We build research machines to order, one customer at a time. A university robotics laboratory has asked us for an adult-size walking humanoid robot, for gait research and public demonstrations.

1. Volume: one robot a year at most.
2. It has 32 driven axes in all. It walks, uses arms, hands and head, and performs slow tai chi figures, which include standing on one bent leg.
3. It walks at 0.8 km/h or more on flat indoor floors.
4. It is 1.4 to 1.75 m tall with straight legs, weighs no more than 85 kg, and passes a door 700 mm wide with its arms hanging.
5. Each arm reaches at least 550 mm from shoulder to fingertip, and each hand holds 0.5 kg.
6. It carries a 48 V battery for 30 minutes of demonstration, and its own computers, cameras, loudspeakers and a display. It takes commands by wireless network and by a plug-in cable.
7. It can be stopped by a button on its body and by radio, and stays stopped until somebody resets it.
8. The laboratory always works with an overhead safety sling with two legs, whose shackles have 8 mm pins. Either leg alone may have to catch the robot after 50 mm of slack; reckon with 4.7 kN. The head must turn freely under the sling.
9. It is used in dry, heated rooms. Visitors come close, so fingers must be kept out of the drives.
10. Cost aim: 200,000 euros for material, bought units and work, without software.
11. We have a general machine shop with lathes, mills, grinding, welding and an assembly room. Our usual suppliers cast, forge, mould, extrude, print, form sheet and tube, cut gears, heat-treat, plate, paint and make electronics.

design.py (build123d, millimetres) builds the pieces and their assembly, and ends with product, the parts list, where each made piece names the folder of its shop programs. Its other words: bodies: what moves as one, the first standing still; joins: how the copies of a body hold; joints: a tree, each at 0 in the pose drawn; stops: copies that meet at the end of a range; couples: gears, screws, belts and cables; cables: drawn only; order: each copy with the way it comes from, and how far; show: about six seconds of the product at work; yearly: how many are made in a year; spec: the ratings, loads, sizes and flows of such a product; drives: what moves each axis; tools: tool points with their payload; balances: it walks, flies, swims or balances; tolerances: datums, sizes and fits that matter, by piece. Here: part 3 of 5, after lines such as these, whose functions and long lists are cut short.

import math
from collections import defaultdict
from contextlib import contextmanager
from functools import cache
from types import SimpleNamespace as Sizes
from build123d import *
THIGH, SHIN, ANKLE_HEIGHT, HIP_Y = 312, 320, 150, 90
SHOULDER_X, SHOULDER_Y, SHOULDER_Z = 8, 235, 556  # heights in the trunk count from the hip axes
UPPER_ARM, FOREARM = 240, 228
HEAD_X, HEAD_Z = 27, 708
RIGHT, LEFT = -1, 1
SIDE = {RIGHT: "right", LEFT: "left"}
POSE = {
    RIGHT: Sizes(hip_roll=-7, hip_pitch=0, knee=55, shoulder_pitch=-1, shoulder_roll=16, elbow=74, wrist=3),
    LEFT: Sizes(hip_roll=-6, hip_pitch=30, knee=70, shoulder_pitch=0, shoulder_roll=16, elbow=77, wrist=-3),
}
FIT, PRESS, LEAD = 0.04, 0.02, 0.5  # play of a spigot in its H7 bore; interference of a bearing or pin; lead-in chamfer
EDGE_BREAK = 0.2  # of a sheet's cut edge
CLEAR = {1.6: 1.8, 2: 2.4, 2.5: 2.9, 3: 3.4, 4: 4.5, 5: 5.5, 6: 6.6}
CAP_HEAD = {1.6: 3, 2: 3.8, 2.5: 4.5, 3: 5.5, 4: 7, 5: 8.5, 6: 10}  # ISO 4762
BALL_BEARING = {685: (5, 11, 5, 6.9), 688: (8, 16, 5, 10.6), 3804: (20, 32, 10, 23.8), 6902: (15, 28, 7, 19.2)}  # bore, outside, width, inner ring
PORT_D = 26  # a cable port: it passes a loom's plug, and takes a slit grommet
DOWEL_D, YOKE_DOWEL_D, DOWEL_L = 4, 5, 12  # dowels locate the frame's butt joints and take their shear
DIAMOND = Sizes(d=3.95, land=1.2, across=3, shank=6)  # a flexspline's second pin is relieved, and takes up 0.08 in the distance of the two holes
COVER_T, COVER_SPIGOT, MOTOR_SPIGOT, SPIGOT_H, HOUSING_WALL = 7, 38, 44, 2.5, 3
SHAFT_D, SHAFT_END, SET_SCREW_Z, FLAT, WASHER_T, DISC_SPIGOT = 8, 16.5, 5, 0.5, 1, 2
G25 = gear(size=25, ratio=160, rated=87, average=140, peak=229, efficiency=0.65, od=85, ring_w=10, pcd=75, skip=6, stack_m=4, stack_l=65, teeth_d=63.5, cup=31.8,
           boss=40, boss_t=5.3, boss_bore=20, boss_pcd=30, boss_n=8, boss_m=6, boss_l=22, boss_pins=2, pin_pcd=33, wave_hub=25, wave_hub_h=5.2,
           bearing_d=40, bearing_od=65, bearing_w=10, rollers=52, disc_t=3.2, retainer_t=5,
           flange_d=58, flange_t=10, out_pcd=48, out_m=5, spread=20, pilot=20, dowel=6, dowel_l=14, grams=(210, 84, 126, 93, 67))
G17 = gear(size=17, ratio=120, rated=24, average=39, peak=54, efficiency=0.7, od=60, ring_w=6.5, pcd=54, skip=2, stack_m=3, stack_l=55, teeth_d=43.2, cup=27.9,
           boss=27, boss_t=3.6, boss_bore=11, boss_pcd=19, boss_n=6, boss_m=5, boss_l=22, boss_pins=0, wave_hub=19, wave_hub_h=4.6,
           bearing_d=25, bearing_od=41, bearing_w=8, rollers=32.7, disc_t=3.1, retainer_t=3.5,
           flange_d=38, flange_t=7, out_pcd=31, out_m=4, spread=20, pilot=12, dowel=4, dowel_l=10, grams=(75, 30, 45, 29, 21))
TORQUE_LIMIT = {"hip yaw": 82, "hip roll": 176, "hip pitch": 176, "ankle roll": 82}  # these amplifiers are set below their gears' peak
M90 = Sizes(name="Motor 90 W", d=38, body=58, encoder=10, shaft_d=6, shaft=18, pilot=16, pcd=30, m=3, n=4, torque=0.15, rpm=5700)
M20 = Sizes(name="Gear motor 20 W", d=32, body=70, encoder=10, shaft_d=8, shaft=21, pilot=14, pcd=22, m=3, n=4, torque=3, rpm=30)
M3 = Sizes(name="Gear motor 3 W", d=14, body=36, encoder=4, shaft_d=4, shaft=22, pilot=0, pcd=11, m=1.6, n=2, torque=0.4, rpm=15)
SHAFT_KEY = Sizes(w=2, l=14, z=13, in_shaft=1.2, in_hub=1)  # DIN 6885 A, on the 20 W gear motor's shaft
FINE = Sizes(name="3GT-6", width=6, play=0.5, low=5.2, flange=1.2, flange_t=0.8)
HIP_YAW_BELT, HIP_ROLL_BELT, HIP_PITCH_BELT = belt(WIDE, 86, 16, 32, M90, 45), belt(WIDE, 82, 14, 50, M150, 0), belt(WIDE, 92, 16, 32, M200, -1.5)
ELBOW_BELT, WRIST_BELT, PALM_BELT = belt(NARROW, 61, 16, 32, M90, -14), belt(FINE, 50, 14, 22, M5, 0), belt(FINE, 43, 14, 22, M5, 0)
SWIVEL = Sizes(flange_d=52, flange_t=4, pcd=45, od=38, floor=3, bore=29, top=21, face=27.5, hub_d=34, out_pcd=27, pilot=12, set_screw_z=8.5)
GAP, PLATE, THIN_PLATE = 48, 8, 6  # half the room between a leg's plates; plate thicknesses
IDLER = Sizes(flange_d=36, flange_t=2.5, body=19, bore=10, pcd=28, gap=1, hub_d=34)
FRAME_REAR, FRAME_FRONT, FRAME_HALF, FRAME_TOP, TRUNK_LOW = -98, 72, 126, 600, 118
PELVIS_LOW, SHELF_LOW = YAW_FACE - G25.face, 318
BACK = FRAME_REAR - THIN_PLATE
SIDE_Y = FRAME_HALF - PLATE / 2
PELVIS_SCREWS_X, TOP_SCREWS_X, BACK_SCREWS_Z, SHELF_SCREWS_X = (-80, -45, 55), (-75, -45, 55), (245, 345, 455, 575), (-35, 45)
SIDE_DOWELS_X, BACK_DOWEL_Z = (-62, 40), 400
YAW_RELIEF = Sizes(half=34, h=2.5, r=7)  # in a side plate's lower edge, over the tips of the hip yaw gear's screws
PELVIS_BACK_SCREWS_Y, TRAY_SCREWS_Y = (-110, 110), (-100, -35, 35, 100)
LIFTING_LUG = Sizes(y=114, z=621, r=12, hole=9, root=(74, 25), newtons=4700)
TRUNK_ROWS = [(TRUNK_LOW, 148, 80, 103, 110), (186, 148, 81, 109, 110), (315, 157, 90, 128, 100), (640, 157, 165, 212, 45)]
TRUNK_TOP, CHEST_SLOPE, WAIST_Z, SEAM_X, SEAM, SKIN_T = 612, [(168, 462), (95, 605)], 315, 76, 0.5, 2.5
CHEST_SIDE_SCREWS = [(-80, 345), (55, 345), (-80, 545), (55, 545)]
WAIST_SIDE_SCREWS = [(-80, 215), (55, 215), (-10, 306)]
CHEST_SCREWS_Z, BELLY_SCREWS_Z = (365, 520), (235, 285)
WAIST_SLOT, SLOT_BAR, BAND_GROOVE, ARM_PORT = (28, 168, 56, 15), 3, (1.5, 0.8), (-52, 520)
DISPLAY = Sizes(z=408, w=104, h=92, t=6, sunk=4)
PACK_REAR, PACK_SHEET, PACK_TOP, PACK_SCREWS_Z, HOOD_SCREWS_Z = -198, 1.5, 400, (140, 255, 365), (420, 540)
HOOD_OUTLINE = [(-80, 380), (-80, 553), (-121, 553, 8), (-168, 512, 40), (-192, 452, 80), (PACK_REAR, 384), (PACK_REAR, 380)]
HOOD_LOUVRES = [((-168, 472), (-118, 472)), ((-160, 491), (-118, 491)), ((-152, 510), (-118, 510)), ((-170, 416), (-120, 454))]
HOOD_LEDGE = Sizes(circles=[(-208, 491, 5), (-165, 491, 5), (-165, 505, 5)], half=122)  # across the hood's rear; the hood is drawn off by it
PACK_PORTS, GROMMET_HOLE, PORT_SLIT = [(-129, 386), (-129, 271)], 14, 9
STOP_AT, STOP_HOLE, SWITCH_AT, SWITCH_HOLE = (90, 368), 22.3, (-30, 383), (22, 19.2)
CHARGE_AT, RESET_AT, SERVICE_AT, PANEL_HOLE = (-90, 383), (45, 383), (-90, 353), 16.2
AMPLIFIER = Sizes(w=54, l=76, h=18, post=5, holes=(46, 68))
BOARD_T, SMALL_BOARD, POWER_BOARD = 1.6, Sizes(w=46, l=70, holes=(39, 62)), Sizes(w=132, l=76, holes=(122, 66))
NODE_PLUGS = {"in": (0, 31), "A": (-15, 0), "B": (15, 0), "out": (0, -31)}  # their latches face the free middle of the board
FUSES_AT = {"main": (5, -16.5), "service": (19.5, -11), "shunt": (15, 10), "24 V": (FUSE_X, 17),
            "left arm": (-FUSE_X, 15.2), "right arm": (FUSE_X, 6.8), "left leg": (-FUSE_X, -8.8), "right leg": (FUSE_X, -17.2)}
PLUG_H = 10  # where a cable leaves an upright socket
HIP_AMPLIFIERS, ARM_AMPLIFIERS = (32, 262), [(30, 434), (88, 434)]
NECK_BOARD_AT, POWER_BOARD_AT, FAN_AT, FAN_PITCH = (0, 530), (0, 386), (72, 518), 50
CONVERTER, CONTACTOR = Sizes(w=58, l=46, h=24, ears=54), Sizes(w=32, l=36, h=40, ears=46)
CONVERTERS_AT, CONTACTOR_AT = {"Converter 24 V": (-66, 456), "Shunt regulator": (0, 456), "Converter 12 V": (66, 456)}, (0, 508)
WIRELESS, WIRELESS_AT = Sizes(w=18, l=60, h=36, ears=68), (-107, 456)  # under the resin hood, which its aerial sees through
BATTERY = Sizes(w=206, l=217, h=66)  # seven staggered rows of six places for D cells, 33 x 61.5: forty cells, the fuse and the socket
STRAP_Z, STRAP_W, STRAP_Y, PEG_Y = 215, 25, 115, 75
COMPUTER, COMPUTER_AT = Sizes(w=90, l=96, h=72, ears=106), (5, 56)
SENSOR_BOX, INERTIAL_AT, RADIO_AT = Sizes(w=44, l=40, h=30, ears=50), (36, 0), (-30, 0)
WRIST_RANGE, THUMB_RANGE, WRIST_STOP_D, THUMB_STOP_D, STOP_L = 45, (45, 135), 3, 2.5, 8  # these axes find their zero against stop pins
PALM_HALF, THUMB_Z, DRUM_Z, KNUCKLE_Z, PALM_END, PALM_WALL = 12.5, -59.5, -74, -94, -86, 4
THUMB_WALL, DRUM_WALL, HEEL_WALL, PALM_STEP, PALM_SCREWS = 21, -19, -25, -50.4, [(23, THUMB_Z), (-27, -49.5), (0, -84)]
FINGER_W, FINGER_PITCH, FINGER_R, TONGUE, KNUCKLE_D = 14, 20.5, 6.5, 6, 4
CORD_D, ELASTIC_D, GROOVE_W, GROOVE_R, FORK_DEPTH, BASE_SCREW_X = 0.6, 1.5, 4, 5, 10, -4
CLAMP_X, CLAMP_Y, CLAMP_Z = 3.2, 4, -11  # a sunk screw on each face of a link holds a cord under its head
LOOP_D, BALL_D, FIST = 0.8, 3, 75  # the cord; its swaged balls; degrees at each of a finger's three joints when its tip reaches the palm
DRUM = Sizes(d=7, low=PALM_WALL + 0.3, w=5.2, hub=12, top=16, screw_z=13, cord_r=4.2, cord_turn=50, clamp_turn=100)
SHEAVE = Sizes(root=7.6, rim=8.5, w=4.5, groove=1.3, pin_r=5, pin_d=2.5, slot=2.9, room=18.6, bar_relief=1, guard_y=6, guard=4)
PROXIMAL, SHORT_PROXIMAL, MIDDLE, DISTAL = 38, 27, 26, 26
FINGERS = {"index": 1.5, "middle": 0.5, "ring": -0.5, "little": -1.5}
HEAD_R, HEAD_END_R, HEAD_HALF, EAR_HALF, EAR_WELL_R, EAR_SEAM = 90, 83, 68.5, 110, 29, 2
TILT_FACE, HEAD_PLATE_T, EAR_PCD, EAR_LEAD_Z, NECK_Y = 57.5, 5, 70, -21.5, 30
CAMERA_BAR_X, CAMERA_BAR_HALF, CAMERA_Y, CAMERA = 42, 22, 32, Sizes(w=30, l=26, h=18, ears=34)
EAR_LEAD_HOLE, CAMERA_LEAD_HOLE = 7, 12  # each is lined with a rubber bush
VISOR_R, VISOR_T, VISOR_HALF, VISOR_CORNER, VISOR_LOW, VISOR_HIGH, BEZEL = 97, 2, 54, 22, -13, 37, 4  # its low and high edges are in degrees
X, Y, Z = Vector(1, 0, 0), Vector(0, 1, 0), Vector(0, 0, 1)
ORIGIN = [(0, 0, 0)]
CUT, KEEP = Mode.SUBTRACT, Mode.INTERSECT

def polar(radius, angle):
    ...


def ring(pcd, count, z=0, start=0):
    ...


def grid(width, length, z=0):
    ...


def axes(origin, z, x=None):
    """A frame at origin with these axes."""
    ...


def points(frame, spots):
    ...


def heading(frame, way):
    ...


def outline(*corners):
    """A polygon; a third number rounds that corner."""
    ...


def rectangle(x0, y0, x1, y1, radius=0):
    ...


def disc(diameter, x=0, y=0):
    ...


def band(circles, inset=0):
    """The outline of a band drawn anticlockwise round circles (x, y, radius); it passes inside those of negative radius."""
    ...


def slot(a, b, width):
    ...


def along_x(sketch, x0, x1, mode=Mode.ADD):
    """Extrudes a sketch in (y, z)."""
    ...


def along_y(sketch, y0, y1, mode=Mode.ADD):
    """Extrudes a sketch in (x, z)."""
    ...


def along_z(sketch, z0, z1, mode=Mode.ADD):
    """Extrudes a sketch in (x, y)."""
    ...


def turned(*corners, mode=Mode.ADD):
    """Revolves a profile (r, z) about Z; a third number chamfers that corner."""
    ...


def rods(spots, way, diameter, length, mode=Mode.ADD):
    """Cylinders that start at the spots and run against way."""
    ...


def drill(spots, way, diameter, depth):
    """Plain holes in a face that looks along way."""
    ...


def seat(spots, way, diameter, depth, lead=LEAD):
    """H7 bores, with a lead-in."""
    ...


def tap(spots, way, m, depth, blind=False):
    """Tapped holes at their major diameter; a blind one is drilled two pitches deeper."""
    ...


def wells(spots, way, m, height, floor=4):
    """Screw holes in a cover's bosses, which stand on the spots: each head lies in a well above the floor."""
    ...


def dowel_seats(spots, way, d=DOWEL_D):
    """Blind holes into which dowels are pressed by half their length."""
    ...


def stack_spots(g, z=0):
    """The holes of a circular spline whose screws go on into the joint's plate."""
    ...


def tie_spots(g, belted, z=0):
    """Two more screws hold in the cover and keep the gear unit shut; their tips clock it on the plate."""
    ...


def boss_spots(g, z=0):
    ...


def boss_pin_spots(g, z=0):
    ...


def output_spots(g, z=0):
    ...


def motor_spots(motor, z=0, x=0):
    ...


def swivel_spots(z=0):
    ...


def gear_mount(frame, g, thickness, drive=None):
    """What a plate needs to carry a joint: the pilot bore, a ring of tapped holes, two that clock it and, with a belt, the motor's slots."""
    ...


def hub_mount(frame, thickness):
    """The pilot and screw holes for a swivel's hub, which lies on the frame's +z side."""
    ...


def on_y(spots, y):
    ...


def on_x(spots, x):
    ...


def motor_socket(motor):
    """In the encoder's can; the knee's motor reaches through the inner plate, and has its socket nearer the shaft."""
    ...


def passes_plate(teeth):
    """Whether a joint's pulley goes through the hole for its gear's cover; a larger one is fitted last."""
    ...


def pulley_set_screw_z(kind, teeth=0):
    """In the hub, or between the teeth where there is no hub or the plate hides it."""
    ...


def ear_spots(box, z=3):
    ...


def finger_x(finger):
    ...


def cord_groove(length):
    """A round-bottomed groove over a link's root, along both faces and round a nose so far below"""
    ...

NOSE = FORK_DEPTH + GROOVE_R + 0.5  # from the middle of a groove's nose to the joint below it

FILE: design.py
def phalanx(length, base, tip=False, sheave=False):
    """Pivots at the origin and points down. A base link sits on a shaft; the others have a tongue. All but the tip end in a fork, in which a cord crosses to the front."""
    half, neck = FINGER_W / 2, FINGER_R + 1
    with BuildPart() as link:
        along_x(band([(0, 0, FINGER_R), (0, 4.5 - length, 4.5) if tip else (0, -length, FINGER_R)]), -half, half)
        if tip:
            along_y(band([(half, 10, 0), (-half, 10, 0), (2 - half, -11, 2), (0, 5 - length, 5), (half - 2, -11, 2)]), -10, 10, KEEP)
        else:
            along_y(rectangle(-TONGUE / 2 - 0.1, -length - 10, TONGUE / 2 + 0.1, FORK_DEPTH - length, 2.5), -10, 10, CUT)
            seat([(half, 0, -length)], X, 3 - PRESS, FINGER_W, 0)
        if sheave:  # it lies in the root's side, and drives the link by a pin
            along_x(disc(SHEAVE.room), half - SHEAVE.w, half, CUT)
            seat([(half - SHEAVE.w, 0, -SHEAVE.pin_r)], X, SHEAVE.pin_d - PRESS, STOP_L - SHEAVE.w + 1, 0)
        if base:
            seat([(-half, 0, 0)] if sheave else [(half, 0, 0)], -X if sheave else X, KNUCKLE_D, FINGER_W - SHEAVE.w * sheave, 0.3)
            tap([(BASE_SCREW_X, FINGER_R, 0)], Y, 3, FINGER_R)
        else:
            for s in (-1, 1):
                along_x(rectangle(-10, -neck, 10, 10), s * TONGUE / 2, s * half, CUT)
            drill([(TONGUE / 2, 0, 0)], X, 3.1, TONGUE)
        cord_groove(length if tip else length - NOSE)
        for s in (-1, 1):
            drill([(CLAMP_X, s * FINGER_R, CLAMP_Z)], Y * s, CAP_HEAD[2] + 0.6, FINGER_R - CLAMP_Y)
        tap([(CLAMP_X, CLAMP_Y, CLAMP_Z)], Y, 2, 2 * CLAMP_Y)
    return link.part


def make_proximal_phalanx():
    return phalanx(PROXIMAL, True)


def make_short_phalanx():
    return phalanx(SHORT_PROXIMAL, True, sheave=True)


def make_middle_phalanx():
    return phalanx(MIDDLE, False)


def make_fingertip():
    return phalanx(DISTAL, False, tip=True)


KNUCKLE_HALF = finger_x("index") + FINGER_W / 2


def make_knuckle_shaft():
    """Has a flat for each finger's set screw."""
    r = KNUCKLE_D / 2
    with BuildPart() as shaft:
        turned((0, -KNUCKLE_HALF), (r, -KNUCKLE_HALF, 0.3), (r, KNUCKLE_HALF, 0.3), (0, KNUCKLE_HALF))
        for finger in FINGERS:
            along_z(rectangle(r - FLAT, -r, r, r), finger_x(finger) + BASE_SCREW_X - 2.5, finger_x(finger) + BASE_SCREW_X + 2.5, CUT)
    return shaft.part


def drum_spot(turn, z=DRUM.top):
    return *polar(DRUM.cord_r, turn), z


def make_finger_drum():
    """Winds one end of the fingers' loop as it pays out the other; z = 0 is the motor's face.
    Both ends pass through the hub: the closing one has a ball, the opening one is drawn taut and clamped under a screw"""
    d, bore, shoulder = DRUM, M3.shaft_d / 2, DRUM.low + DRUM.w
    with BuildPart() as drum:
        turned((bore, d.low, 0.2), (d.d / 2, d.low), (d.d / 2, shoulder), (d.hub / 2, shoulder), (d.hub / 2, d.top, 0.3), (bore, d.top, 0.2))
        tap([(d.hub / 2, 0, d.screw_z)], X, 3, d.hub / 2 - 1)
        drill([drum_spot(s * d.cord_turn) for s in (-1, 1)], Z, LOOP_D + 0.4, d.top - shoulder)
        tap([drum_spot(s * d.clamp_turn) for s in (-1, 1)], Z, 2, 4, blind=True)
    return drum.part


def make_finger_sheave():
    """Turns the little finger, and with it the knuckle shaft. The loop's middle ball lies in its rim; the ends of its slot meet a pin in the palm at open and at fist.
    The other hand takes it turned over"""
    s, half, bore = SHEAVE, SHEAVE.w / 2, KNUCKLE_D / 2
    sweep = FIST - math.degrees((s.slot - s.pin_d) / s.pin_r)
    with BuildPart() as sheave:
        turned((bore, -half, 0.2), (s.rim, -half, 0.3), (s.rim, -s.groove / 2), (s.root, -s.groove / 2), (s.root, s.groove / 2), (s.rim, s.groove / 2), (s.rim, half, 0.3), (bore, half, 0.2))
        with BuildSketch():
            with BuildLine(mode=Mode.PRIVATE) as path:
                CenterArc((0, 0), s.pin_r, -sweep / 2, sweep)
            SlotArc(path.wire(), s.slot)
        extrude(amount=half, both=True, mode=CUT)
        seat([(*polar(s.pin_r, 180 - FIST / 2), half)], Z, s.pin_d, s.w, 0)
        drill([(-s.rim, 0, 0)], -X, BALL_D + 0.1, s.rim - s.root + BALL_D / 2)
    return sheave.part


# ================================================================ neck and head; heights count from the top plate, then from the head's centre
NECK_H = HEAD_Z - FRAME_TOP
PAN_HUB = axes((0, 0, SWIVEL.face), -Z, X)
TILT_SEAT = axes((0, -NECK_Y, NECK_H), -Y, X)
CAMERA_BAR_SCREWS = [(CAMERA_BAR_X + PLATE / 2, z) for z in (-13, 13)]
CAMERAS = [axes((CAMERA_BAR_X + PLATE, s * CAMERA_Y, 6), X, -Z) for s in (-1, 1)]
EAR_SCREWS = [(z, x) for x, z, _ in ring(EAR_PCD, 3)]


def make_neck_bracket():
    low = SWIVEL.face
    with BuildPart() as bracket:
        along_y(band([(0, NECK_H, 27), (-19, low, 0), (19, low, 0)]), -NECK_Y, THIN_PLATE - NECK_Y)
        along_z(band([(0, 0, 19), (-19, -NECK_Y, 0), (19, -NECK_Y, 0)]), low, low + THIN_PLATE)
        hub_mount(PAN_HUB, THIN_PLATE)
        drill(points(TILT_SEAT, ORIGIN), -Y, M20.d + 1, THIN_PLATE)
        tap(points(TILT_SEAT, swivel_spots()), -Y, 3, THIN_PLATE)
    return bracket.part


def make_head_plate():
    x = CAMERA_BAR_X + PLATE / 2
    with BuildPart() as plate:
        along_y(band([(0, 0, EAR_PCD / 2 + 5), (x, -16, 6), (x, 16, 6)]), 0, HEAD_PLATE_T)
        hub_mount(axes((0, 0, 0), -Y, X), HEAD_PLATE_T)
        drill(on_y(CAMERA_BAR_SCREWS, 0), -Y, CLEAR[4], HEAD_PLATE_T)
        drill([(0, 0, EAR_LEAD_Z)], -Y, EAR_LEAD_HOLE, HEAD_PLATE_T)
        tap(on_y(EAR_SCREWS, 0), -Y, 3, HEAD_PLATE_T)
    return plate.part


def make_camera_bar():
    with BuildPart() as bar:
        along_x(rectangle(-TILT_FACE, -CAMERA_BAR_HALF, TILT_FACE, CAMERA_BAR_HALF), CAMERA_BAR_X, CAMERA_BAR_X + PLATE)
        for frame in CAMERAS:
            tap(points(frame, ear_spots(CAMERA, 0)), X, 3, PLATE)
            drill(points(frame, ORIGIN), X, CAMERA_LEAD_HOLE, PLATE)
        for s in (-1, 1):
            tap(on_y(CAMERA_BAR_SCREWS, s * TILT_FACE), Y * s, 4, 9, blind=True)
    return bar.part


def barrel(grow):
    """The head's body about Y, so much larger or smaller all round."""
    r, end, half = HEAD_R + grow, HEAD_END_R + grow, HEAD_HALF + grow
    with BuildPart() as body:
        with BuildSketch():
            with BuildLine():
                Polyline((-end, half), (0, half), (0, -half), (-end, -half))
                ThreePointArc((-end, -half), (-r, 0), (-end, half))
            make_face()
        revolve(axis=Axis.Y)
    return body.part


def visor_shape(inner, outer, inset=0):
    """The visor's outline between two radii about Y."""
    low, high = VISOR_LOW + math.degrees(inset / VISOR_R), VISOR_HIGH - math.degrees(inset / VISOR_R)
    with BuildPart() as body:
        along_y(outline(polar(inner - 1, low), polar(2 * outer, low), polar(2 * outer, high), polar(inner - 1, high)), inset - VISOR_HALF, VISOR_HALF - inset)
        corners = [spot for y in (-VISOR_HALF, VISOR_HALF) for spot in on_y([polar(outer, low), polar(outer, high)], y)]
        fillet([body.edges().sort_by_distance(spot)[0] for spot in corners], VISOR_CORNER - inset)
        along_y(disc(2 * outer), -VISOR_HALF, VISOR_HALF, KEEP)
        along_y(disc(2 * inner), -VISOR_HALF, VISOR_HALF, CUT)
    return body.part


def head_shell(k):
    with BuildPart() as shell:
        add(visor_shape(HEAD_END_R - SKIN_T, VISOR_R - VISOR_T))
        add(visor_shape(HEAD_END_R - 2 * SKIN_T, VISOR_R, BEZEL), mode=CUT)
        add(barrel(0))
        add(barrel(-SKIN_T), mode=CUT)
        along_y(rectangle(-100, -100, 100, 100), -100, 0.2, CUT)
        along_y(outline((0, 0), (-120, -94), (120, -94)), 0, 27, CUT)  # the neck swings in this opening
        drill([(100, CAMERA_Y, 6)], X, 22, 25)
        drill([(0, HEAD_HALF, 0)], Y, 33, SKIN_T)
        drill([(0, HEAD_HALF, EAR_LEAD_Z)], Y, 4.5, SKIN_T)
        rods(on_y(EAR_SCREWS, TILT_FACE + HEAD_PLATE_T), -Y, 9, HEAD_HALF - TILT_FACE - HEAD_PLATE_T - 1)
        drill(on_y(EAR_SCREWS, HEAD_HALF), Y, CLEAR[3], 6)
        if k < 0:
            mirror(about=Plane.XZ, mode=Mode.REPLACE)
    return shell.part


def make_head_right_shell():
    return head_shell(RIGHT)


def make_head_left_shell():
    return head_shell(LEFT)


def make_ear():
    """The dome at each side of the head, with a sunk seam round its rim; a loudspeaker sits in the mouth of its well."""
    r, h, well, t = HEAD_END_R - 1, EAR_HALF - HEAD_HALF, EAR_WELL_R, SKIN_T
    neck = r - EAR_SEAM
    with BuildPart() as ear:
        with BuildSketch(Plane.XZ):
            with BuildLine():
                Spline((r, EAR_SEAM), (r - 4, 17), (58, h - 8), (well + 3, h), tangents=((0, 1), (-1, 0.12)))
                Polyline((well + 3, h), (well, h), (well, h - 4.5), (well - 3.5, h - 8), (well - 3.5, t), (12, t), (12, 0), (well, 0), (well, h - 9), (well + 3, h - t - 0.2))
                Spline((well + 3, h - t - 0.2), (57, h - 8 - t), (r - 4 - t, 16), (r - t, EAR_SEAM + t), tangents=((1, -0.12), (0.1, -1)))
                Polyline((r - t, EAR_SEAM + t), (neck - t, EAR_SEAM + t), (neck - t, 0), (neck, 0), (neck, EAR_SEAM), (r, EAR_SEAM))
            make_face()
        revolve(axis=Axis.Z)
        rods(ring(EAR_PCD, 3), -Z, 11, h - 2)
        wells(ring(EAR_PCD, 3), Z, 3, h, t)
        drill([(EAR_LEAD_Z, 0, t)], Z, 4.5, t)
    return ear.part


def make_visor():
    """Clear sheet, bent hot; it is glued on the bezel of the right shell."""
    return visor_shape(VISOR_R - VISOR_T, VISOR_R)


# ================================================================ trunk frame
PELVIS_TOP, SIDE_TOP, TRAY_TOP = PELVIS_LOW + PLATE, FRAME_TOP - PLATE, TRUNK_LOW + PLATE
SHELF_SCREWS = [(x, SHELF_LOW + THIN_PLATE / 2) for x in SHELF_SCREWS_X]
BACK_SCREWS = [(s * SIDE_Y, z) for s in (-1, 1) for z in BACK_SCREWS_Z]
PELVIS_BACK_SCREWS = [(y, PELVIS_LOW + PLATE / 2) for y in PELVIS_BACK_SCREWS_Y]
TRAY_SCREWS = [(y, TRUNK_LOW + PLATE / 2) for y in TRAY_SCREWS_Y]
STRAP_SCREWS = [(s * STRAP_Y, STRAP_Z) for s in (-1, 1)]
BATTERY_PEGS = [(s * PEG_Y, TRAY_TOP + BATTERY.l + 4) for s in (-1, 1)]  # keep the pack down
BACK_DOWELS = [(s * SIDE_Y, BACK_DOWEL_Z) for s in (-1, 1)]
PACK_SCREW_X, LOOM_PORT, SIDE_PORT, NECK_PORT_X = BACK + THIN_PLATE / 2, (88, 368), (-104, 268), -16
PELVIS_PORTS = {"motor port": (-82, 64), "hip port": (-72, 100)}

TOP_BACK_SCREWS = [(s * y, FRAME_TOP - PLATE / 2) for s in (-1, 1) for y in (90, 110)]  # hold the back plate under its lifting lugs


def in_chest(y, z):
    return axes((FRAME_REAR, y, z), X, Y)


def in_pack(y, z):
    return axes((BACK, y, z), -X, -Y)


def yaw_seat(k):
    return axes((0, k * HIP_Y, PELVIS_LOW), Z, (*polar(1, 180 + k * HIP_YAW_BELT.angle), 0))


def trunk_amplifiers(k):
    """Hip yaw and roll; shoulder pitch and roll; upper arm twist and elbow."""
    return [in_chest(k * y, z) for y, z in (HIP_AMPLIFIERS, *ARM_AMPLIFIERS)]


NECK_SEAT = Pos(HEAD_X, 0, FRAME_TOP)
COMPUTERS = [Pos(COMPUTER_AT[0], s * COMPUTER_AT[1], SHELF_LOW + THIN_PLATE) * Rot(0, 0, 90) for s in (-1, 1)]
INERTIAL, RADIO = Pos(*INERTIAL_AT, PELVIS_TOP), Pos(*RADIO_AT, PELVIS_TOP)
FANS = [in_pack(s * FAN_AT[0], FAN_AT[1]) for s in (-1, 1)]
CONTACTOR_FRAME = in_pack(*CONTACTOR_AT) * Rot(0, 0, 90)


def corner_screws(xs, z):
    return [(x, s * SIDE_Y, z) for x in xs for s in (-1, 1)]


def make_pelvis():
    with BuildPart() as plate:
        along_z(rectangle(FRAME_REAR, -FRAME_HALF, FRAME_FRONT, FRAME_HALF), PELVIS_LOW, PELVIS_TOP)
        for k in SIDE:
            along_z(disc(2 * G25.radius, 0, k * HIP_Y), PELVIS_LOW, PELVIS_TOP)
            gear_mount(yaw_seat(k), G25, PLATE, HIP_YAW_BELT)
            drill([(x, k * y, PELVIS_TOP) for x, y in PELVIS_PORTS.values()], Z, PORT_D, PLATE)
        drill(corner_screws(PELVIS_SCREWS_X, PELVIS_TOP), Z, CLEAR[5], PLATE)
        seat(corner_screws(SIDE_DOWELS_X, PELVIS_TOP), Z, DOWEL_D, PLATE, 0)
        for frame in (INERTIAL, RADIO):
            tap(points(frame, ear_spots(SENSOR_BOX, 0)), Z, 3, PLATE)
        tap(on_x(PELVIS_BACK_SCREWS, FRAME_REAR), -X, 4, 10, blind=True)
    return plate.part


def side_dowels():
    """The dowels in three edges of a side plate, and the way that each edge looks."""
    y = PLATE / 2
    return [([(x, y, PELVIS_TOP) for x in SIDE_DOWELS_X], -Z), ([(x, y, SIDE_TOP) for x in SIDE_DOWELS_X], Z), ([(FRAME_REAR, y, BACK_DOWEL_Z)], -X)]


def make_side_plate():
    middle = PLATE / 2
    with BuildPart() as plate:
        along_y(rectangle(FRAME_REAR, PELVIS_TOP, FRAME_FRONT, SIDE_TOP), 0, PLATE)
        for z0, z1 in ((225, 295), (345, 490)):
            along_y(rectangle(-68, z0, 42, z1, 16), 0, PLATE, CUT)
        along_y(rectangle(-YAW_RELIEF.half, PELVIS_TOP - 20, YAW_RELIEF.half, PELVIS_TOP + YAW_RELIEF.h, YAW_RELIEF.r), 0, PLATE, CUT)
        gear_mount(axes((SHOULDER_X, 0, SHOULDER_Z), Y, X), G17, PLATE)
        drill(points(axes((SHOULDER_X, 0, SHOULDER_Z), -Y, X), tie_spots(G17, belted=False)), -Y, CLEAR[3], PLATE)  # these clock the other side's gear
        drill(on_y([ARM_PORT], 0), -Y, PORT_D, PLATE)
        drill(on_y(SHELF_SCREWS, 0), -Y, CLEAR[3], PLATE)
        tap(on_y(CHEST_SIDE_SCREWS + WAIST_SIDE_SCREWS, 0), -Y, 3, PLATE)
        tap([(x, middle, PELVIS_TOP) for x in PELVIS_SCREWS_X], -Z, 5, 12, blind=True)
        tap([(x, middle, SIDE_TOP) for x in TOP_SCREWS_X], Z, 5, 12, blind=True)
        tap([(FRAME_REAR, middle, z) for z in BACK_SCREWS_Z], -X, 4, 10, blind=True)
        for spots, way in side_dowels():
            dowel_seats(spots, way)
        tap([(FRAME_FRONT, middle, z) for z in CHEST_SCREWS_Z + BELLY_SCREWS_Z], X, 3, 8, blind=True)
    return plate.part


def make_top_plate():
    with BuildPart() as plate:
        along_z(rectangle(FRAME_REAR, -FRAME_HALF, FRAME_FRONT, FRAME_HALF), SIDE_TOP, FRAME_TOP)
        for s in (-1, 1):
            along_z(rectangle(-74, s * 42, 50, s * 102, 16), SIDE_TOP, FRAME_TOP, CUT)
        drill(points(NECK_SEAT, ORIGIN), Z, M20.d + 1, PLATE)
        drill([(NECK_PORT_X, 0, FRAME_TOP)], Z, PORT_D, PLATE)
        drill(corner_screws(TOP_SCREWS_X, FRAME_TOP), Z, CLEAR[5], PLATE)
        seat(corner_screws(SIDE_DOWELS_X, FRAME_TOP), Z, DOWEL_D, PLATE, 0)
        tap(points(NECK_SEAT, swivel_spots()), Z, 3, PLATE)
        tap(on_x(TOP_BACK_SCREWS, FRAME_REAR), -X, 4, 10, blind=True)
    return plate.part


def make_back_plate():
    """Closes the frame; it carries the electrics on both faces and takes their heat. Its upper corners are the lifting lugs."""
    lug, (root_y, root_r) = LIFTING_LUG, LIFTING_LUG.root
    left = [(FRAME_HALF, TRUNK_LOW, 0), (lug.y, lug.z, lug.r), (root_y, FRAME_TOP + root_r, -root_r)]
    front = [p for k in SIDE for f in trunk_amplifiers(k) for p in points(f, grid(*AMPLIFIER.holes))]
    rear = points(in_pack(*POWER_BOARD_AT), grid(*POWER_BOARD.holes)) + points(CONTACTOR_FRAME, ear_spots(CONTACTOR, 0))
    rear += [p for at in CONVERTERS_AT.values() for p in points(in_pack(*at), ear_spots(CONVERTER, 0))] + points(in_pack(*WIRELESS_AT), ear_spots(WIRELESS, 0))
    with BuildPart() as plate:
        along_x(band(left + [(-y, z, r) for y, z, r in left[::-1]]), BACK, FRAME_REAR)
        drill([(BACK, s * lug.y, lug.z) for s in (-1, 1)], -X, lug.hole, THIN_PLATE)
        for s in (-1, 1):
            along_x(rectangle(s * 14, 138, s * 96, 174, 10), BACK, FRAME_REAR, CUT)
        for fan in FANS:
            drill(points(fan, ORIGIN), -X, 57, THIN_PLATE)
            tap(points(fan, grid(FAN_PITCH, FAN_PITCH)), -X, 4, THIN_PLATE)
        drill([(BACK, k * LOOM_PORT[0], LOOM_PORT[1]) for k in SIDE], -X, 36, THIN_PLATE)
        drill(on_x([SIDE_PORT], BACK), -X, PORT_D, THIN_PLATE)
        drill(on_x(BACK_SCREWS + PELVIS_BACK_SCREWS + TOP_BACK_SCREWS + TRAY_SCREWS, BACK), -X, CLEAR[4], THIN_PLATE)
        seat(on_x(BACK_DOWELS, FRAME_REAR), X, DOWEL_D, THIN_PLATE, 0)
        tap(front, X, 3, THIN_PLATE)
        tap(points(in_chest(*NECK_BOARD_AT), grid(*SMALL_BOARD.holes)), X, 2.5, THIN_PLATE)
        tap(rear, -X, 3, THIN_PLATE)
        tap(on_x(STRAP_SCREWS + BATTERY_PEGS, BACK), -X, 4, THIN_PLATE)
        for s in (-1, 1):
            tap([(PACK_SCREW_X, s * FRAME_HALF, z) for z in PACK_SCREWS_Z + HOOD_SCREWS_Z], Y * s, 3, 8, blind=True)
    return plate.part


def make_computer_shelf():
    half, top = FRAME_HALF - PLATE, SHELF_LOW + THIN_PLATE
    with BuildPart() as shelf:
        along_z(rectangle(-55, -half, 65, half), SHELF_LOW, top)
        for frame in COMPUTERS:
            x, y, _ = frame.position
            along_z(rectangle(x - 38, y - 36, x + 38, y + 36, 12), SHELF_LOW, top, CUT)
            tap(points(frame, ear_spots(COMPUTER, 0)), Z, 3, THIN_PLATE)
        for s in (-1, 1):
            tap(on_y(SHELF_SCREWS, s * half), Y * s, 3, 9, blind=True)
    return shelf.part


def make_battery_tray():
    rear = PACK_REAR + PACK_SHEET + 0.3
    with BuildPart() as tray:
        along_z(outline((rear, -FRAME_HALF, 3), (BACK, -FRAME_HALF), (BACK, FRAME_HALF), (rear, FRAME_HALF, 3)), TRUNK_LOW, TRAY_TOP)
        for s in (-1, 1):
            along_z(rectangle(-170, s * 14, -126, s * 86, 10), TRUNK_LOW, TRAY_TOP, CUT)
        tap(on_x(TRAY_SCREWS, BACK), X, 4, 10, blind=True)
    return tray.part


STRAP_T, STRAP_END, STRAP_HALF = 1.5, 124, BATTERY.w / 2 + 0.2


def make_battery_strap():
    t, r, y, x = STRAP_T, STRAP_T, STRAP_HALF, BACK - BATTERY.h
    with BuildPart() as strap:
        along_z(outline((BACK, -STRAP_END), (BACK, -y, r + t), (x, -y, r), (x, y, r), (BACK, y, r + t), (BACK, STRAP_END), (BACK - t, STRAP_END),
                        (BACK - t, y + t, r), (x - t, y + t, r + t), (x - t, -y - t, r + t), (BACK - t, -y - t, r), (BACK - t, -STRAP_END)),
                STRAP_Z - STRAP_W / 2, STRAP_Z + STRAP_W / 2)
        drill(on_x(STRAP_SCREWS, BACK), X, CLEAR[4], t)
    return strap.part


# ================================================================ skin of the trunk
PACK_FRONT = FRAME_REAR + 1.5
SWITCH_CUT = [at + s * size / 2 for s in (-1, 1) for at, size in zip(SWITCH_AT, SWITCH_HOLE)]


def make_backpack_case():
    t, y, x = PACK_SHEET, FRAME_HALF, PACK_REAR
    with BuildPart() as case:
        along_z(outline((PACK_FRONT, -y), (x + t, -y, t), (x + t, y, t), (PACK_FRONT, y), (PACK_FRONT, y + t), (x, y + t, 2 * t), (x, -y - t, 2 * t), (PACK_FRONT, -y - t)),
                TRUNK_LOW, PACK_TOP)
        chamfer(case.faces().filter_by(Axis.Z).edges(), EDGE_BREAK)
        for s in (-1, 1):
            drill([(PACK_SCREW_X, s * (y + t), z) for z in PACK_SCREWS_Z], Y * s, CLEAR[3], t)
        drill(on_y(PACK_PORTS, -y - t), -Y, GROMMET_HOLE, t)
        for port, z in PACK_PORTS:  # the loom slips out here when the case is drawn off
            along_y(rectangle(port, z - PORT_SLIT / 2, PACK_FRONT, z + PORT_SLIT / 2), -y - t, -y, CUT)
        drill(on_x([STOP_AT], x), -X, STOP_HOLE, t)
        drill(on_x([CHARGE_AT, RESET_AT, SERVICE_AT], x), -X, PANEL_HOLE, t)
        along_x(rectangle(*SWITCH_CUT), x, x + t, CUT)
    return case.part


def make_backpack_hood():
    half = FRAME_HALF + SKIN_T
    inner = [(x + SKIN_T * (x < -100), z - SKIN_T * (z > 500), *r) for x, z, *r in HOOD_OUTLINE]
    with BuildPart() as hood:
        along_y(outline(*HOOD_OUTLINE), -half, half)
        fillet(hood.edges().group_by(Axis.Y)[0].filter_by(lambda e: e.center().X < -90 and e.center().Z > 390)
               + hood.edges().group_by(Axis.Y)[-1].filter_by(lambda e: e.center().X < -90 and e.center().Z > 390), 3)
        along_y(band(HOOD_LEDGE.circles), -HOOD_LEDGE.half, HOOD_LEDGE.half)
        along_y(outline(*inner), -FRAME_HALF, FRAME_HALF, CUT)
        along_y(band(HOOD_LEDGE.circles, SKIN_T), SKIN_T - HOOD_LEDGE.half, HOOD_LEDGE.half - SKIN_T, CUT)
        along_y(rectangle(-220, PACK_TOP + SEAM, PACK_FRONT, 600), -half, half, KEEP)
        along_y(rectangle(BACK - 0.3, 500, 0, 600), -FRAME_HALF, FRAME_HALF, CUT)
        for a, b in HOOD_LOUVRES:
            along_y(slot(a, b, 8), -half, half, CUT)
        for s in (-1, 1):
            drill([(PACK_SCREW_X, s * half, z) for z in HOOD_SCREWS_Z], Y * s, CLEAR[3], SKIN_T)
    return hood.part


def trunk_section(row, wall):
    _, half, flank, front, flat = row
    left = [(front - 20, flat, 20), (flank - 8, half - 8, 8), (FRAME_REAR + 5, half - 5, 5)]
    return band(left + [(x, -y, r) for x, y, r in left[::-1]], wall)


@cache
def trunk_body(wall):
    """The trunk as one solid, less wall all round: flat flanks, a faceted front, and a chest that slopes back to the neck."""
    (x0, z0), (x1, z1) = CHEST_SLOPE
    slope = lambda z: x0 + (x1 - x0) * (z - z0) / (z1 - z0) - 1.12 * wall
    top = TRUNK_TOP - wall
    with BuildPart() as body:
        loft([Pos(0, 0, row[0]) * trunk_section(row, wall) for row in TRUNK_ROWS], ruled=True)
        along_y(outline((-120, 100), (slope(400), 100), (slope(400), 400), (slope(top), top, 24), (-120, top)), -200, 200, KEEP)
        along_x(outline((-175, 100), (175, 100), (175, 574 - 1.4 * wall), (140, top + 0.5, 20), (-140, top + 0.5, 20), (-175, 574 - 1.4 * wall)), -150, 250, KEEP)
    return body.part


def trunk_cover(room, bosses, way):
    """The part of the skin that lies in room (x0, z0, x1, z1, y0, y1), with bosses that stand on the frame."""
    x0, z0, x1, z1, y0, y1 = room
    with BuildPart() as cover:
        add(trunk_body(0))
        add(trunk_body(SKIN_T), mode=CUT)
        along_y(rectangle(x0, z0, x1, z1), y0, y1, KEEP)
        with BuildPart():
            rods(bosses, -way, 12, 120)
            add(trunk_body(SKIN_T / 2), mode=KEEP)
        wells(bosses, way, 3, 120)
    return cover.part


def side_cover(k, z0, z1, screws):
    with BuildPart() as cover:
        add(trunk_cover((-120, z0, SEAM_X - SEAM, z1, SEAM / 2, 200), on_y(screws, FRAME_HALF), Y))
        along_x(rectangle(-10, 100, FRAME_HALF + 3.5, FRAME_TOP + 1), -120, FRAME_REAR + 6, CUT)
        if z1 > WAIST_Z:
            drill([(SHOULDER_X, 170, SHOULDER_Z)], Y, 2 * G17.radius + 3, 40)
            drill(on_y([ARM_PORT], 170), Y, PORT_D, 40)
            along_z(band([(HEAD_X, 0, 22), (NECK_PORT_X, 0, 9)]), FRAME_TOP, 620, CUT)
            along_x(rectangle(-10, FRAME_TOP, FRAME_HALF + 3.5, 620), -120, FRAME_REAR + SEAM, CUT)  # the cover slides past the lifting lug
        else:
            x, z, length, height = WAIST_SLOT
            for s in (-1, 1):
                along_y(rectangle(x + s * SLOT_BAR / 2, z - height / 2, x + s * length / 2, z + height / 2, 2), 130, 170, CUT)
            (top, flank, *_), (wide, deep) = TRUNK_ROWS[1], BAND_GROOVE
            along_y(rectangle(-120, top - wide, SEAM_X, top), flank - deep, 170, CUT)  # the seam above the hip band
        if k < 0:
            mirror(about=Plane.XZ, mode=Mode.REPLACE)
    return cover.part


def make_chest_right_cover():
    return side_cover(RIGHT, WAIST_Z + SEAM, 620, CHEST_SIDE_SCREWS)


def make_chest_left_cover():
    return side_cover(LEFT, WAIST_Z + SEAM, 620, CHEST_SIDE_SCREWS)


def make_waist_right_cover():
    return side_cover(RIGHT, TRUNK_LOW, WAIST_Z - SEAM, WAIST_SIDE_SCREWS)


def make_waist_left_cover():
    return side_cover(LEFT, TRUNK_LOW, WAIST_Z - SEAM, WAIST_SIDE_SCREWS)


def front_screws(heights):
    return [(FRAME_FRONT, s * SIDE_Y, z) for s in (-1, 1) for z in heights]


CHEST_LEAN = (TRUNK_ROWS[3][3] - TRUNK_ROWS[2][3]) / (TRUNK_ROWS[3][0] - TRUNK_ROWS[2][0])
DISPLAY_FRAME = axes((TRUNK_ROWS[2][3] + CHEST_LEAN * (DISPLAY.z - WAIST_Z), 0, DISPLAY.z), (1, 0, -CHEST_LEAN), Y)


def make_chest_cover():
    w, h, t = DISPLAY.w / 2 + 0.3, DISPLAY.h / 2 + 0.3, DISPLAY.t + DISPLAY.sunk
    with BuildPart() as cover:
        add(trunk_cover((SEAM_X, WAIST_Z + SEAM, 250, 620, -200, 200), front_screws(CHEST_SCREWS_Z), X))
        extrude(DISPLAY_FRAME * Pos(0, 0, -1) * rectangle(-w - 2.5, -h - 2.5, w + 2.5, h + 2.5, 6), amount=t + 1, dir=-heading(DISPLAY_FRAME, Z))
        for inset, depth in ((0, t), (8, t + 2)):  # the display's recess, and the window behind it
            extrude(DISPLAY_FRAME * Pos(0, 0, 1) * rectangle(inset - w, inset - h, w - inset, h - inset, 4), amount=depth + 1, dir=-heading(DISPLAY_FRAME, Z), mode=CUT)
    return cover.part


def make_belly_cover():
    top, (wide, deep) = TRUNK_ROWS[1][0], BAND_GROOVE
    with BuildPart() as cover:
        add(trunk_cover((SEAM_X, TRUNK_LOW, 250, WAIST_Z - SEAM, -200, 200), front_screws(BELLY_SCREWS_Z), X))
        with BuildPart(mode=CUT):  # the seam above the hip band runs on round the front
            along_z(rectangle(0, -200, 250, 200), top - wide, top)
            along_z(trunk_section(TRUNK_ROWS[1], deep), top - wide, top, CUT)
    return cover.part


# ================================================================ circuit boards, bare
def circuit_board(board, hole, pegs=()):
    with BuildPart() as part:
        along_z(rectangle(-board.w / 2, -board.l / 2, board.w / 2, board.l / 2), 0, BOARD_T)
        drill(grid(*board.holes, BOARD_T), Z, hole, BOARD_T)
        for x, y in pegs:
            drill([(x, y, BOARD_T)], Z, 2.4, BOARD_T)
    return part.part


def make_node_board():
    return circuit_board(AMPLIFIER, 3.2)


def make_forearm_board():
    return circuit_board(SMALL_BOARD, 2.7)


def make_neck_board():
    return circuit_board(SMALL_BOARD, 2.7)


def make_power_board():
    return circuit_board(POWER_BOARD, 3.2, FUSES_AT.values())


# ================================================================ putting it together
PLACES, BODIES = defaultdict(list), defaultdict(list, trunk=[])
JOINS, JOINTS, STOPS, COUPLES, DRIVES, TOOLS, CABLES, STEPS, AXIS, FRAME, SOCKET, PORT = [], [], [], [], [], [], [], [[]], {}, {}, {}, {}
HERE = Location()


def rounded(vector):
    return [round(v, 5) for v in vector]


def place(piece, body, at):
    PLACES[piece].append(at)
    BODIES[body].append(f"{piece}-{len(PLACES[piece])}")
    return BODIES[body][-1]


def step(copies, frame=None, way=None, travel=120):
    """One step of the order: the copies come from way, seen in frame."""
    STEPS[-1].append({"put": copies, **({"from": rounded(heading(frame, way)), "travel": travel} if way else {})})


def put(piece, body, at, way=None, travel=120, join=None):
    copy = place(piece, body, at)
    step([copy], at, way, travel)
    if join:
        JOINS.append([copy, *join])
    return copy


def screws(piece, body, frame, spots, way, travel=80):
    step([place(piece, body, frame * axes(spot, way)) for spot in spots], frame, way, travel)


def dowels(body, frame, spots, way, wall, d=DOWEL_D, length=DOWEL_L, sunk=DOWEL_L / 2):
    """Dowels that are pressed so deep into a face of wall which looks along way."""
    pins = [place(f"Dowel {d}x{length}", body, frame * axes(spot, way) * Pos(0, 0, -sunk)) for spot in spots]
    step(pins, frame, way, 30)
    JOINS.extend([pin, wall, "press"] for pin in pins)
    return pins


@contextmanager
def aside(name, frame, way, travel=200, last=None):
    """What is put in this block is built aside, and then comes from way; a last short move from another side takes it onto its dowels."""
    STEPS.append([])
    yield
    steps = STEPS.pop()
    STEPS[-1].append({"group": name, "steps": steps})
    if last:
        STEPS[-1].append({"put": ["@" + name], "path": [rounded(heading(frame, move)) for move in (last, way * travel)]})
    else:
        step(["@" + name], frame, way, travel)


def axis(name, on, moves, offset, way, low, high, angle=0):
    """A hinge with its range from upright standing, drawn at angle. Gives the frame of the link that it moves."""
    frame = FRAME[on] * Pos(*offset)
    FRAME[moves] = frame * Location((0, 0, 0), tuple(way), angle)
    AXIS[name] = {"name": name, "type": "hinge", "on": on, "moves": moves, "at": rounded(frame.position), "axis": rounded(heading(frame, way)), "range": [low - angle, high - angle]}
    JOINTS.append(AXIS[name])
    return FRAME[moves]


def spindle(name, on, frame, joint):
    """A shaft that turns freely in frame, parallel to the joint."""
    JOINTS.append({"name": name, "type": "hinge", "on": on, "moves": name, "at": rounded(frame.position), "axis": AXIS[joint]["axis"]})
    return name


def ball_bearing(number, outer_body, inner_body, at, way, seat_in, travel=60):
    outer, inner = place(f"Bearing {number} outer ring", outer_body, at), place(f"Bearing {number} inner ring", inner_body, at)
    step([outer, inner], at, way, travel)
    JOINS.append([outer, seat_in, "press"])
    return inner


def motor(joint, kind, body, turning, at, way=None, travel=120, clock=0, flat=0):
    """The case's socket and the shaft's flat are turned by these angles."""
    both = [place(kind.name, body, at * Rot(0, 0, clock)), place(kind.name + " shaft", turning, at * Rot(0, 0, flat))]
    SOCKET[joint] = body, at * Rot(0, 0, clock) * motor_socket(kind)
    step(both, at, way, travel)
    return both


def pulley(kind, teeth, body, at, bears_on, way=Z):
    """A pulley with its set screw, whose tip stands at the radius bears_on."""
    copy = put(f"Pulley {kind.name} {teeth}T", body, at, way, 40)
    length = 3 if kind is FINE and teeth == WRIST_BELT.small else 4
    screws(f"Set screw M3x{length}", body, at, [(bears_on + length, 0, pulley_set_screw_z(kind, teeth))], X, 25)
    return copy


def lay_belt(drive, body, seat_at, follower, driver, small, large):
    copy = place(drive.name, body, seat_at)
    STEPS[-1].append({"put": [copy], "in_place": "wound"})  # it is endless: looped over the motor's pulley, it slides onto the joint's before the motor is drawn back
    COUPLES.append({"follows": follower, "drive": driver, "between": [small, large], "belt": copy})


def rate(joint, by, kind, ratio, g=None):
    """The peak is what the strain wave gear, or else the motor's planetary head, bears for a moment."""
    rated = kind.torque * ratio * (g.efficiency if g else 0.95 if ratio > 1 else 1)
    peak = TORQUE_LIMIT.get(joint.partition(" ")[2], g.peak) if g else round(1.5 * rated, 2)
    DRIVES.append({"joint": joint, "by": by, "rated": round(min(rated, g.average) if g else rated, 2), "peak": peak, "speed": round(kind.rpm * 6 / ratio), "brake": False})


def grommet(piece, port, k, body, at, wall, thickness=PLATE):
    """Lines a cable port; the frame's z runs through it the way its cables do."""
    PORT[port, k] = body, at, thickness
    put(piece, body, at, -Z, max(14, thickness + 4), (wall, "snap"))  # it is slit, and is closed round its cables after their plugs have passed


def strain_wave_joint(joint, g, body, seat_at, flange_at, drive=None, plate=PLATE, clock=0):
    """Builds a gear unit, shuts it, and screws it to its plate on body. With a belt the motor lies beside it, else in line."""
    n, other = g.size, next(b for b in (AXIS[joint]["on"], AXIS[joint]["moves"]) if b != body)
    out, fast = flange_at * Pos(0, 0, -g.face), spindle(joint + " input", body, seat_at, joint)
    long_screw, heads = f"Screw M{g.stack_m}x{g.stack_l}", g.bearing_low - g.retainer_t

    def set_screws(r):
        for way, tip in ((X, r - FLAT), (Y, r)):
            screws("Set screw M3x4", fast, seat_at, [way * (tip + 4) + Z * g.set_screw_z], way, 30)

    with aside(joint + " gear", seat_at, -Z, 150):
        put(f"Gear housing {n}", body, seat_at)
        step([place(f"Roller bearing {n} outer ring", body, seat_at), place(f"Roller bearing {n} inner ring", other, out)], seat_at, -Z, 40)
        put(f"Retainer {n}", body, seat_at, -Z, 40)
        with aside(joint + " output", out, -Z, 50):
            flange = put(f"Output flange {n}", other, out)
            put(f"Dowel {g.dowel}x{g.dowel_l}", other, out * Pos(g.out_pcd / 2, 0, g.face - g.dowel_l / 2), -Z, 30, (flange, "press"))
            if g.boss_pins:
                for pin, spot in zip(("Dowel 4x16", "Diamond pin 4x16"), boss_pin_spots(g, g.hub_top - DIAMOND.shank)):
                    put(pin, other, out * Pos(*spot), Z, 30, (flange, "press"))
            if drive:
                pilot = ball_bearing(685, other, fast, out * Pos(0, 0, g.hub_top - 5), Z, flange)
        put(f"Clamp disc {n}", other, out, Z, 60)
        cup = put(f"Flexspline {n}", other, out, Z, 60)
        put(f"Flexspline washer {n}", other, out * Pos(0, 0, g.cup_low + g.boss_t), Z, 60)
        screws(f"Screw M{g.boss_m}x{g.boss_l}", other, out, boss_spots(g, g.cup_low + g.boss_t + WASHER_T), Z)
        put(f"Circular spline {n}", body, seat_at, Z, 40)
        if drive:
            with aside(joint + " shaft", seat_at, Z, 80):
                put(f"Input shaft {n}", fast, seat_at, join=(pilot, "glue"))
                wave = put(f"Wave generator {n}", fast, seat_at, -Z, 60)
                set_screws(SHAFT_D / 2)
            with aside(joint + " cover", seat_at, Z, 60):
                ball_bearing(688, body, fast, seat_at * Pos(0, 0, 1 - COVER_T), -Z, put(f"Input cover {n}", body, seat_at))
            if passes_plate(drive.large):
                large = pulley(drive.kind, drive.large, fast, seat_at, SHAFT_D / 2 - FLAT)
        else:
            with aside(joint + " motor unit", seat_at, Z, 60):
                put("Motor cover 17", body, seat_at)
                by = motor(joint, M90, body, fast, seat_at * Rot(180, 0, 0), -Z, 40, clock)
                screws("Screw M3x8", body, seat_at, motor_spots(M90, 4.2 - COVER_T), -Z, 40)
                wave = put("Wave generator 17 bore 6", fast, seat_at, -Z, 40)
                set_screws(M90.shaft_d / 2)
        screws(long_screw, body, seat_at, tie_spots(g, drive, heads), -Z)
    screws(long_screw, body, seat_at, stack_spots(g, heads), -Z)
    COUPLES.append({"follows": fast, "drive": joint, "ratio": -g.ratio if body == AXIS[joint]["on"] else g.ratio, "between": [wave, cup], "unit": True})
    if drive:
        if not passes_plate(drive.large):
            large = pulley(drive.kind, drive.large, fast, seat_at, SHAFT_D / 2 - FLAT)
        at = seat_at * Pos(drive.span, 0, 0)
        rotor = spindle(joint + " motor", body, at, joint)
        with aside(joint + " motor unit", at, -Z):
            by = motor(joint, drive.motor, body, rotor, at, clock=clock)
            small = pulley(drive.kind, drive.small, rotor, at, drive.motor.shaft_d / 2 - FLAT)
        screws(f"Button screw M3x{plate + 4}", body, at, motor_spots(drive.motor, plate), Z, 40)
        lay_belt(drive, body, seat_at, rotor, fast, small, large)
    rate(joint, by, drive.motor if drive else M90, g.ratio * (drive.large / drive.small if drive else 1), g)


def flange_screws(g, body, flange_at, grip, length):
    screws(f"Screw M{g.out_m}x{length}", body, flange_at, output_spots(g, -grip), -Z, 160)


def idler_bearing(body, other, mouth, seat_in):
    return ball_bearing(6902, body, other, mouth * Pos(0, 0, -7), Z, seat_in)


def idler(body, at):
    put("Idler pin", body, at, Z, 40)
    screws("Button screw M3x10", body, at, ring(IDLER.pcd, 3, IDLER.flange_t), Z, 40)


def swivel(joint, body, other, at, clock=180):
    """A gear motor in its housing, with a keyed hub that runs in a double-row bearing."""
    keyway = M20.shaft_d / 2 - SHAFT_KEY.in_shaft
    with aside(joint + " swivel", at, Z, 120):
        housing = put("Swivel housing", body, at)
        with aside(joint + " motor unit", at, -Z, 40):
            by = motor(joint, M20, body, other, at, clock=clock)
            put("Shaft key", other, at * axes((keyway, 0, SHAFT_KEY.z), X, Z), Z, 20)
        screws("Button screw M3x8", body, at, motor_spots(M20, SWIVEL.floor), Z, 40)
        with aside(joint + " hub", at, Z, 40):  # a forked shim under the hub's flange presses the outer ring home, so no force goes through the balls
            hub = put("Swivel hub", other, at)
            inner = ball_bearing(3804, body, other, at * Pos(0, 0, SWIVEL.top - BALL_BEARING[3804][2]), -Z, housing)
            JOINS.append([hub, inner, "press"])
        screws("Set screw M3x5", other, at, [(keyway + SHAFT_KEY.w + 5, 0, SWIVEL.set_screw_z)], X, 30)
    screws("Screw M3x10", body, at, swivel_spots(SWIVEL.flange_t), Z, 40)
    rate(joint, by, M20, 1)


def amplifier(name, k, body, at):
    """Its two axes are alike, so the right side takes them the other way round."""
    top = AMPLIFIER.h + AMPLIFIER.post
    for plug, (x, y) in NODE_PLUGS.items():
        SOCKET[f"{name} node {plug}"] = body, at * Pos(k * x, y, top + BOARD_T + PLUG_H)
    put("Amplifier", body, at, Z, 60)
    put("Node board", body, at * Pos(0, 0, top), Z, 60)
    screws("Screw M3x30", body, at, grid(*AMPLIFIER.holes, top + BOARD_T), Z, 60)


def stand_off(piece, board, body, at, m, height, length):
    """A board on four nylon spacers."""
    step([place(f"Spacer M{m}x{height}", body, at * Pos(*spot)) for spot in grid(*board.holes)], at, Z, 40)
    put(piece, body, at * Pos(0, 0, height), Z, 40)
    screws(f"Screw M{m}x{length}", body, at, grid(*board.holes, height + BOARD_T), Z, 40)


def small_board(piece, plugs, name, body, at):
    stand_off(piece, SMALL_BOARD, body, at, 2.5, 3, 10)
    for plug, (x, end) in plugs.items():
        SOCKET[f"{name} board {plug}"] = body, at * axes((x, end * (SMALL_BOARD.l / 2 - 1), 3 + BOARD_T + 2), Y * end, X)


def cased_unit(piece, box, body, at):
    SOCKET[put(piece, body, at, Z, 80)] = body, at * (Rot(180, 0, 0) if box is CAMERA else Pos(0, 0, box.h - 4))
    screws("Screw M3x8", body, at, ear_spots(box), Z)


STANCE = POSE[LEFT]
HIP_HEIGHT = ANKLE_HEIGHT + math.cos(math.radians(STANCE.hip_roll)) * (polar(THIGH, STANCE.hip_pitch)[0] + polar(SHIN, STANCE.knee - STANCE.hip_pitch)[0])
TRUNK = FRAME["trunk"] = Pos(0, 0, HIP_HEIGHT)
THUMB_OPEN, THUMB_BENT = 60, 45
CORD_R = GROOVE_R + CORD_D / 2 + 0.1  # two cords lie side by side in a groove
DRUM_PITCH_R, SHEAVE_PITCH_R = (DRUM.d + LOOP_D) / 2, SHEAVE.root + LOOP_D / 2
DRUM_RATIO = round(SHEAVE_PITCH_R / DRUM_PITCH_R, 2)

for k, s in SIDE.items():
    p = POSE[k]
    axis(f"{s} hip yaw", "trunk", f"{s} yoke", (0, k * HIP_Y, 0), Z, -40, 40)
    axis(f"{s} hip roll", f"{s} yoke", f"{s} hip", (0, 0, 0), X, -30, 30, p.hip_roll)
    axis(f"{s} hip pitch", f"{s} hip", f"{s} thigh", (0, 0, 0), -Y, -40, 65, p.hip_pitch)
    axis(f"{s} knee", f"{s} thigh", f"{s} shin", (0, 0, -THIGH), Y, 0, 100, p.knee)
    axis(f"{s} ankle pitch", f"{s} shin", f"{s} ankle", (0, 0, -SHIN), -Y, -55, 63, p.knee - p.hip_pitch)
    axis(f"{s} ankle roll", f"{s} ankle", f"{s} foot", (0, 0, 0), X, -30, 30, -p.hip_roll)
    axis(f"{s} shoulder pitch", "trunk", f"{s} shoulder", (SHOULDER_X, k * SHOULDER_Y, SHOULDER_Z), -Y, -45, 170, p.shoulder_pitch)
    axis(f"{s} shoulder roll", f"{s} shoulder", f"{s} barrel", (0, 0, 0), X * k, -10, 95, p.shoulder_roll)
    axis(f"{s} upper arm twist", f"{s} barrel", f"{s} upper arm", (0, 0, 0), Z * -k, -90, 90)
    axis(f"{s} elbow", f"{s} upper arm", f"{s} elbow link", (0, 0, -UPPER_ARM), -Y, 0, 125, p.elbow)
    axis(f"{s} forearm twist", f"{s} elbow link", f"{s} forearm", (0, 0, 0), Z * -k, -90, 90)
    axis(f"{s} wrist deviation", f"{s} forearm", f"{s} wrist", (0, 0, -FOREARM), -Y, -WRIST_RANGE, WRIST_RANGE, p.wrist)
    axis(f"{s} wrist flexion", f"{s} wrist", f"{s} hand", (0, 0, 0), X * -k, -WRIST_RANGE, WRIST_RANGE)
    axis(f"{s} fingers", f"{s} hand", f"{s} knuckles", (0, 0, KNUCKLE_Z), X * -k, 0, FIST)
    axis(f"{s} thumb", f"{s} hand", f"{s} thumb base", (THUMB_WALL + PALM_WALL + 0.5 + FINGER_W / 2, 0, THUMB_Z), X * -k, *THUMB_RANGE, THUMB_OPEN)
    axis(f"{s} thumb tip joint", f"{s} thumb base", f"{s} thumb tip", (0, 0, -PROXIMAL), X * k, -30, 60, THUMB_BENT)
    for f in FINGERS:
        first = SHORT_PROXIMAL if f == "little" else PROXIMAL
        axis(f"{s} {f} middle joint", f"{s} knuckles", f"{s} {f} middle", (finger_x(f), 0, -first), X * -k, 0, FIST)
        axis(f"{s} {f} tip joint", f"{s} {f} middle", f"{s} {f} tip", (0, 0, -MIDDLE), X * -k, 0, FIST)
    # The thumb swings clear before the fist closes, the arm is raised before it crosses the chest, and the other leg is swung aside before a leg turns inward
    AXIS[f"{s} fingers"]["after"] = {f"{s} thumb": THUMB_OPEN}
    for joint in ("shoulder roll", "upper arm twist"):
        AXIS[f"{s} {joint}"]["after"] = {f"{s} shoulder pitch": 90}
    for joint in ("hip yaw", "hip roll", "ankle roll"):
        AXIS[f"{s} {joint}"]["after"] = {f"{SIDE[-k]} hip roll": -k * 30 - POSE[-k].hip_roll, f"{SIDE[-k]} knee": 35 * k}
axis("neck pan", "trunk", "neck", (HEAD_X, 0, FRAME_TOP), Z, -70, 70)
axis("neck tilt", "neck", "head", (0, 0, NECK_H), Y, -30, 30)


def link(k, name):
    """The body of that name on side k, and its frame."""
    return f"{SIDE[k]} {name}", FRAME[f"{SIDE[k]} {name}"]


def turned_over(k, about):
    """Pieces drawn for the right side serve the left after half a turn."""
    return HERE if k == RIGHT else Location((0, 0, 0), tuple(about), 180)


def side_plate(frame, side, inner=GAP, thickness=PLATE):
    return frame * Pos(0, inner if side > 0 else -inner - thickness, 0)
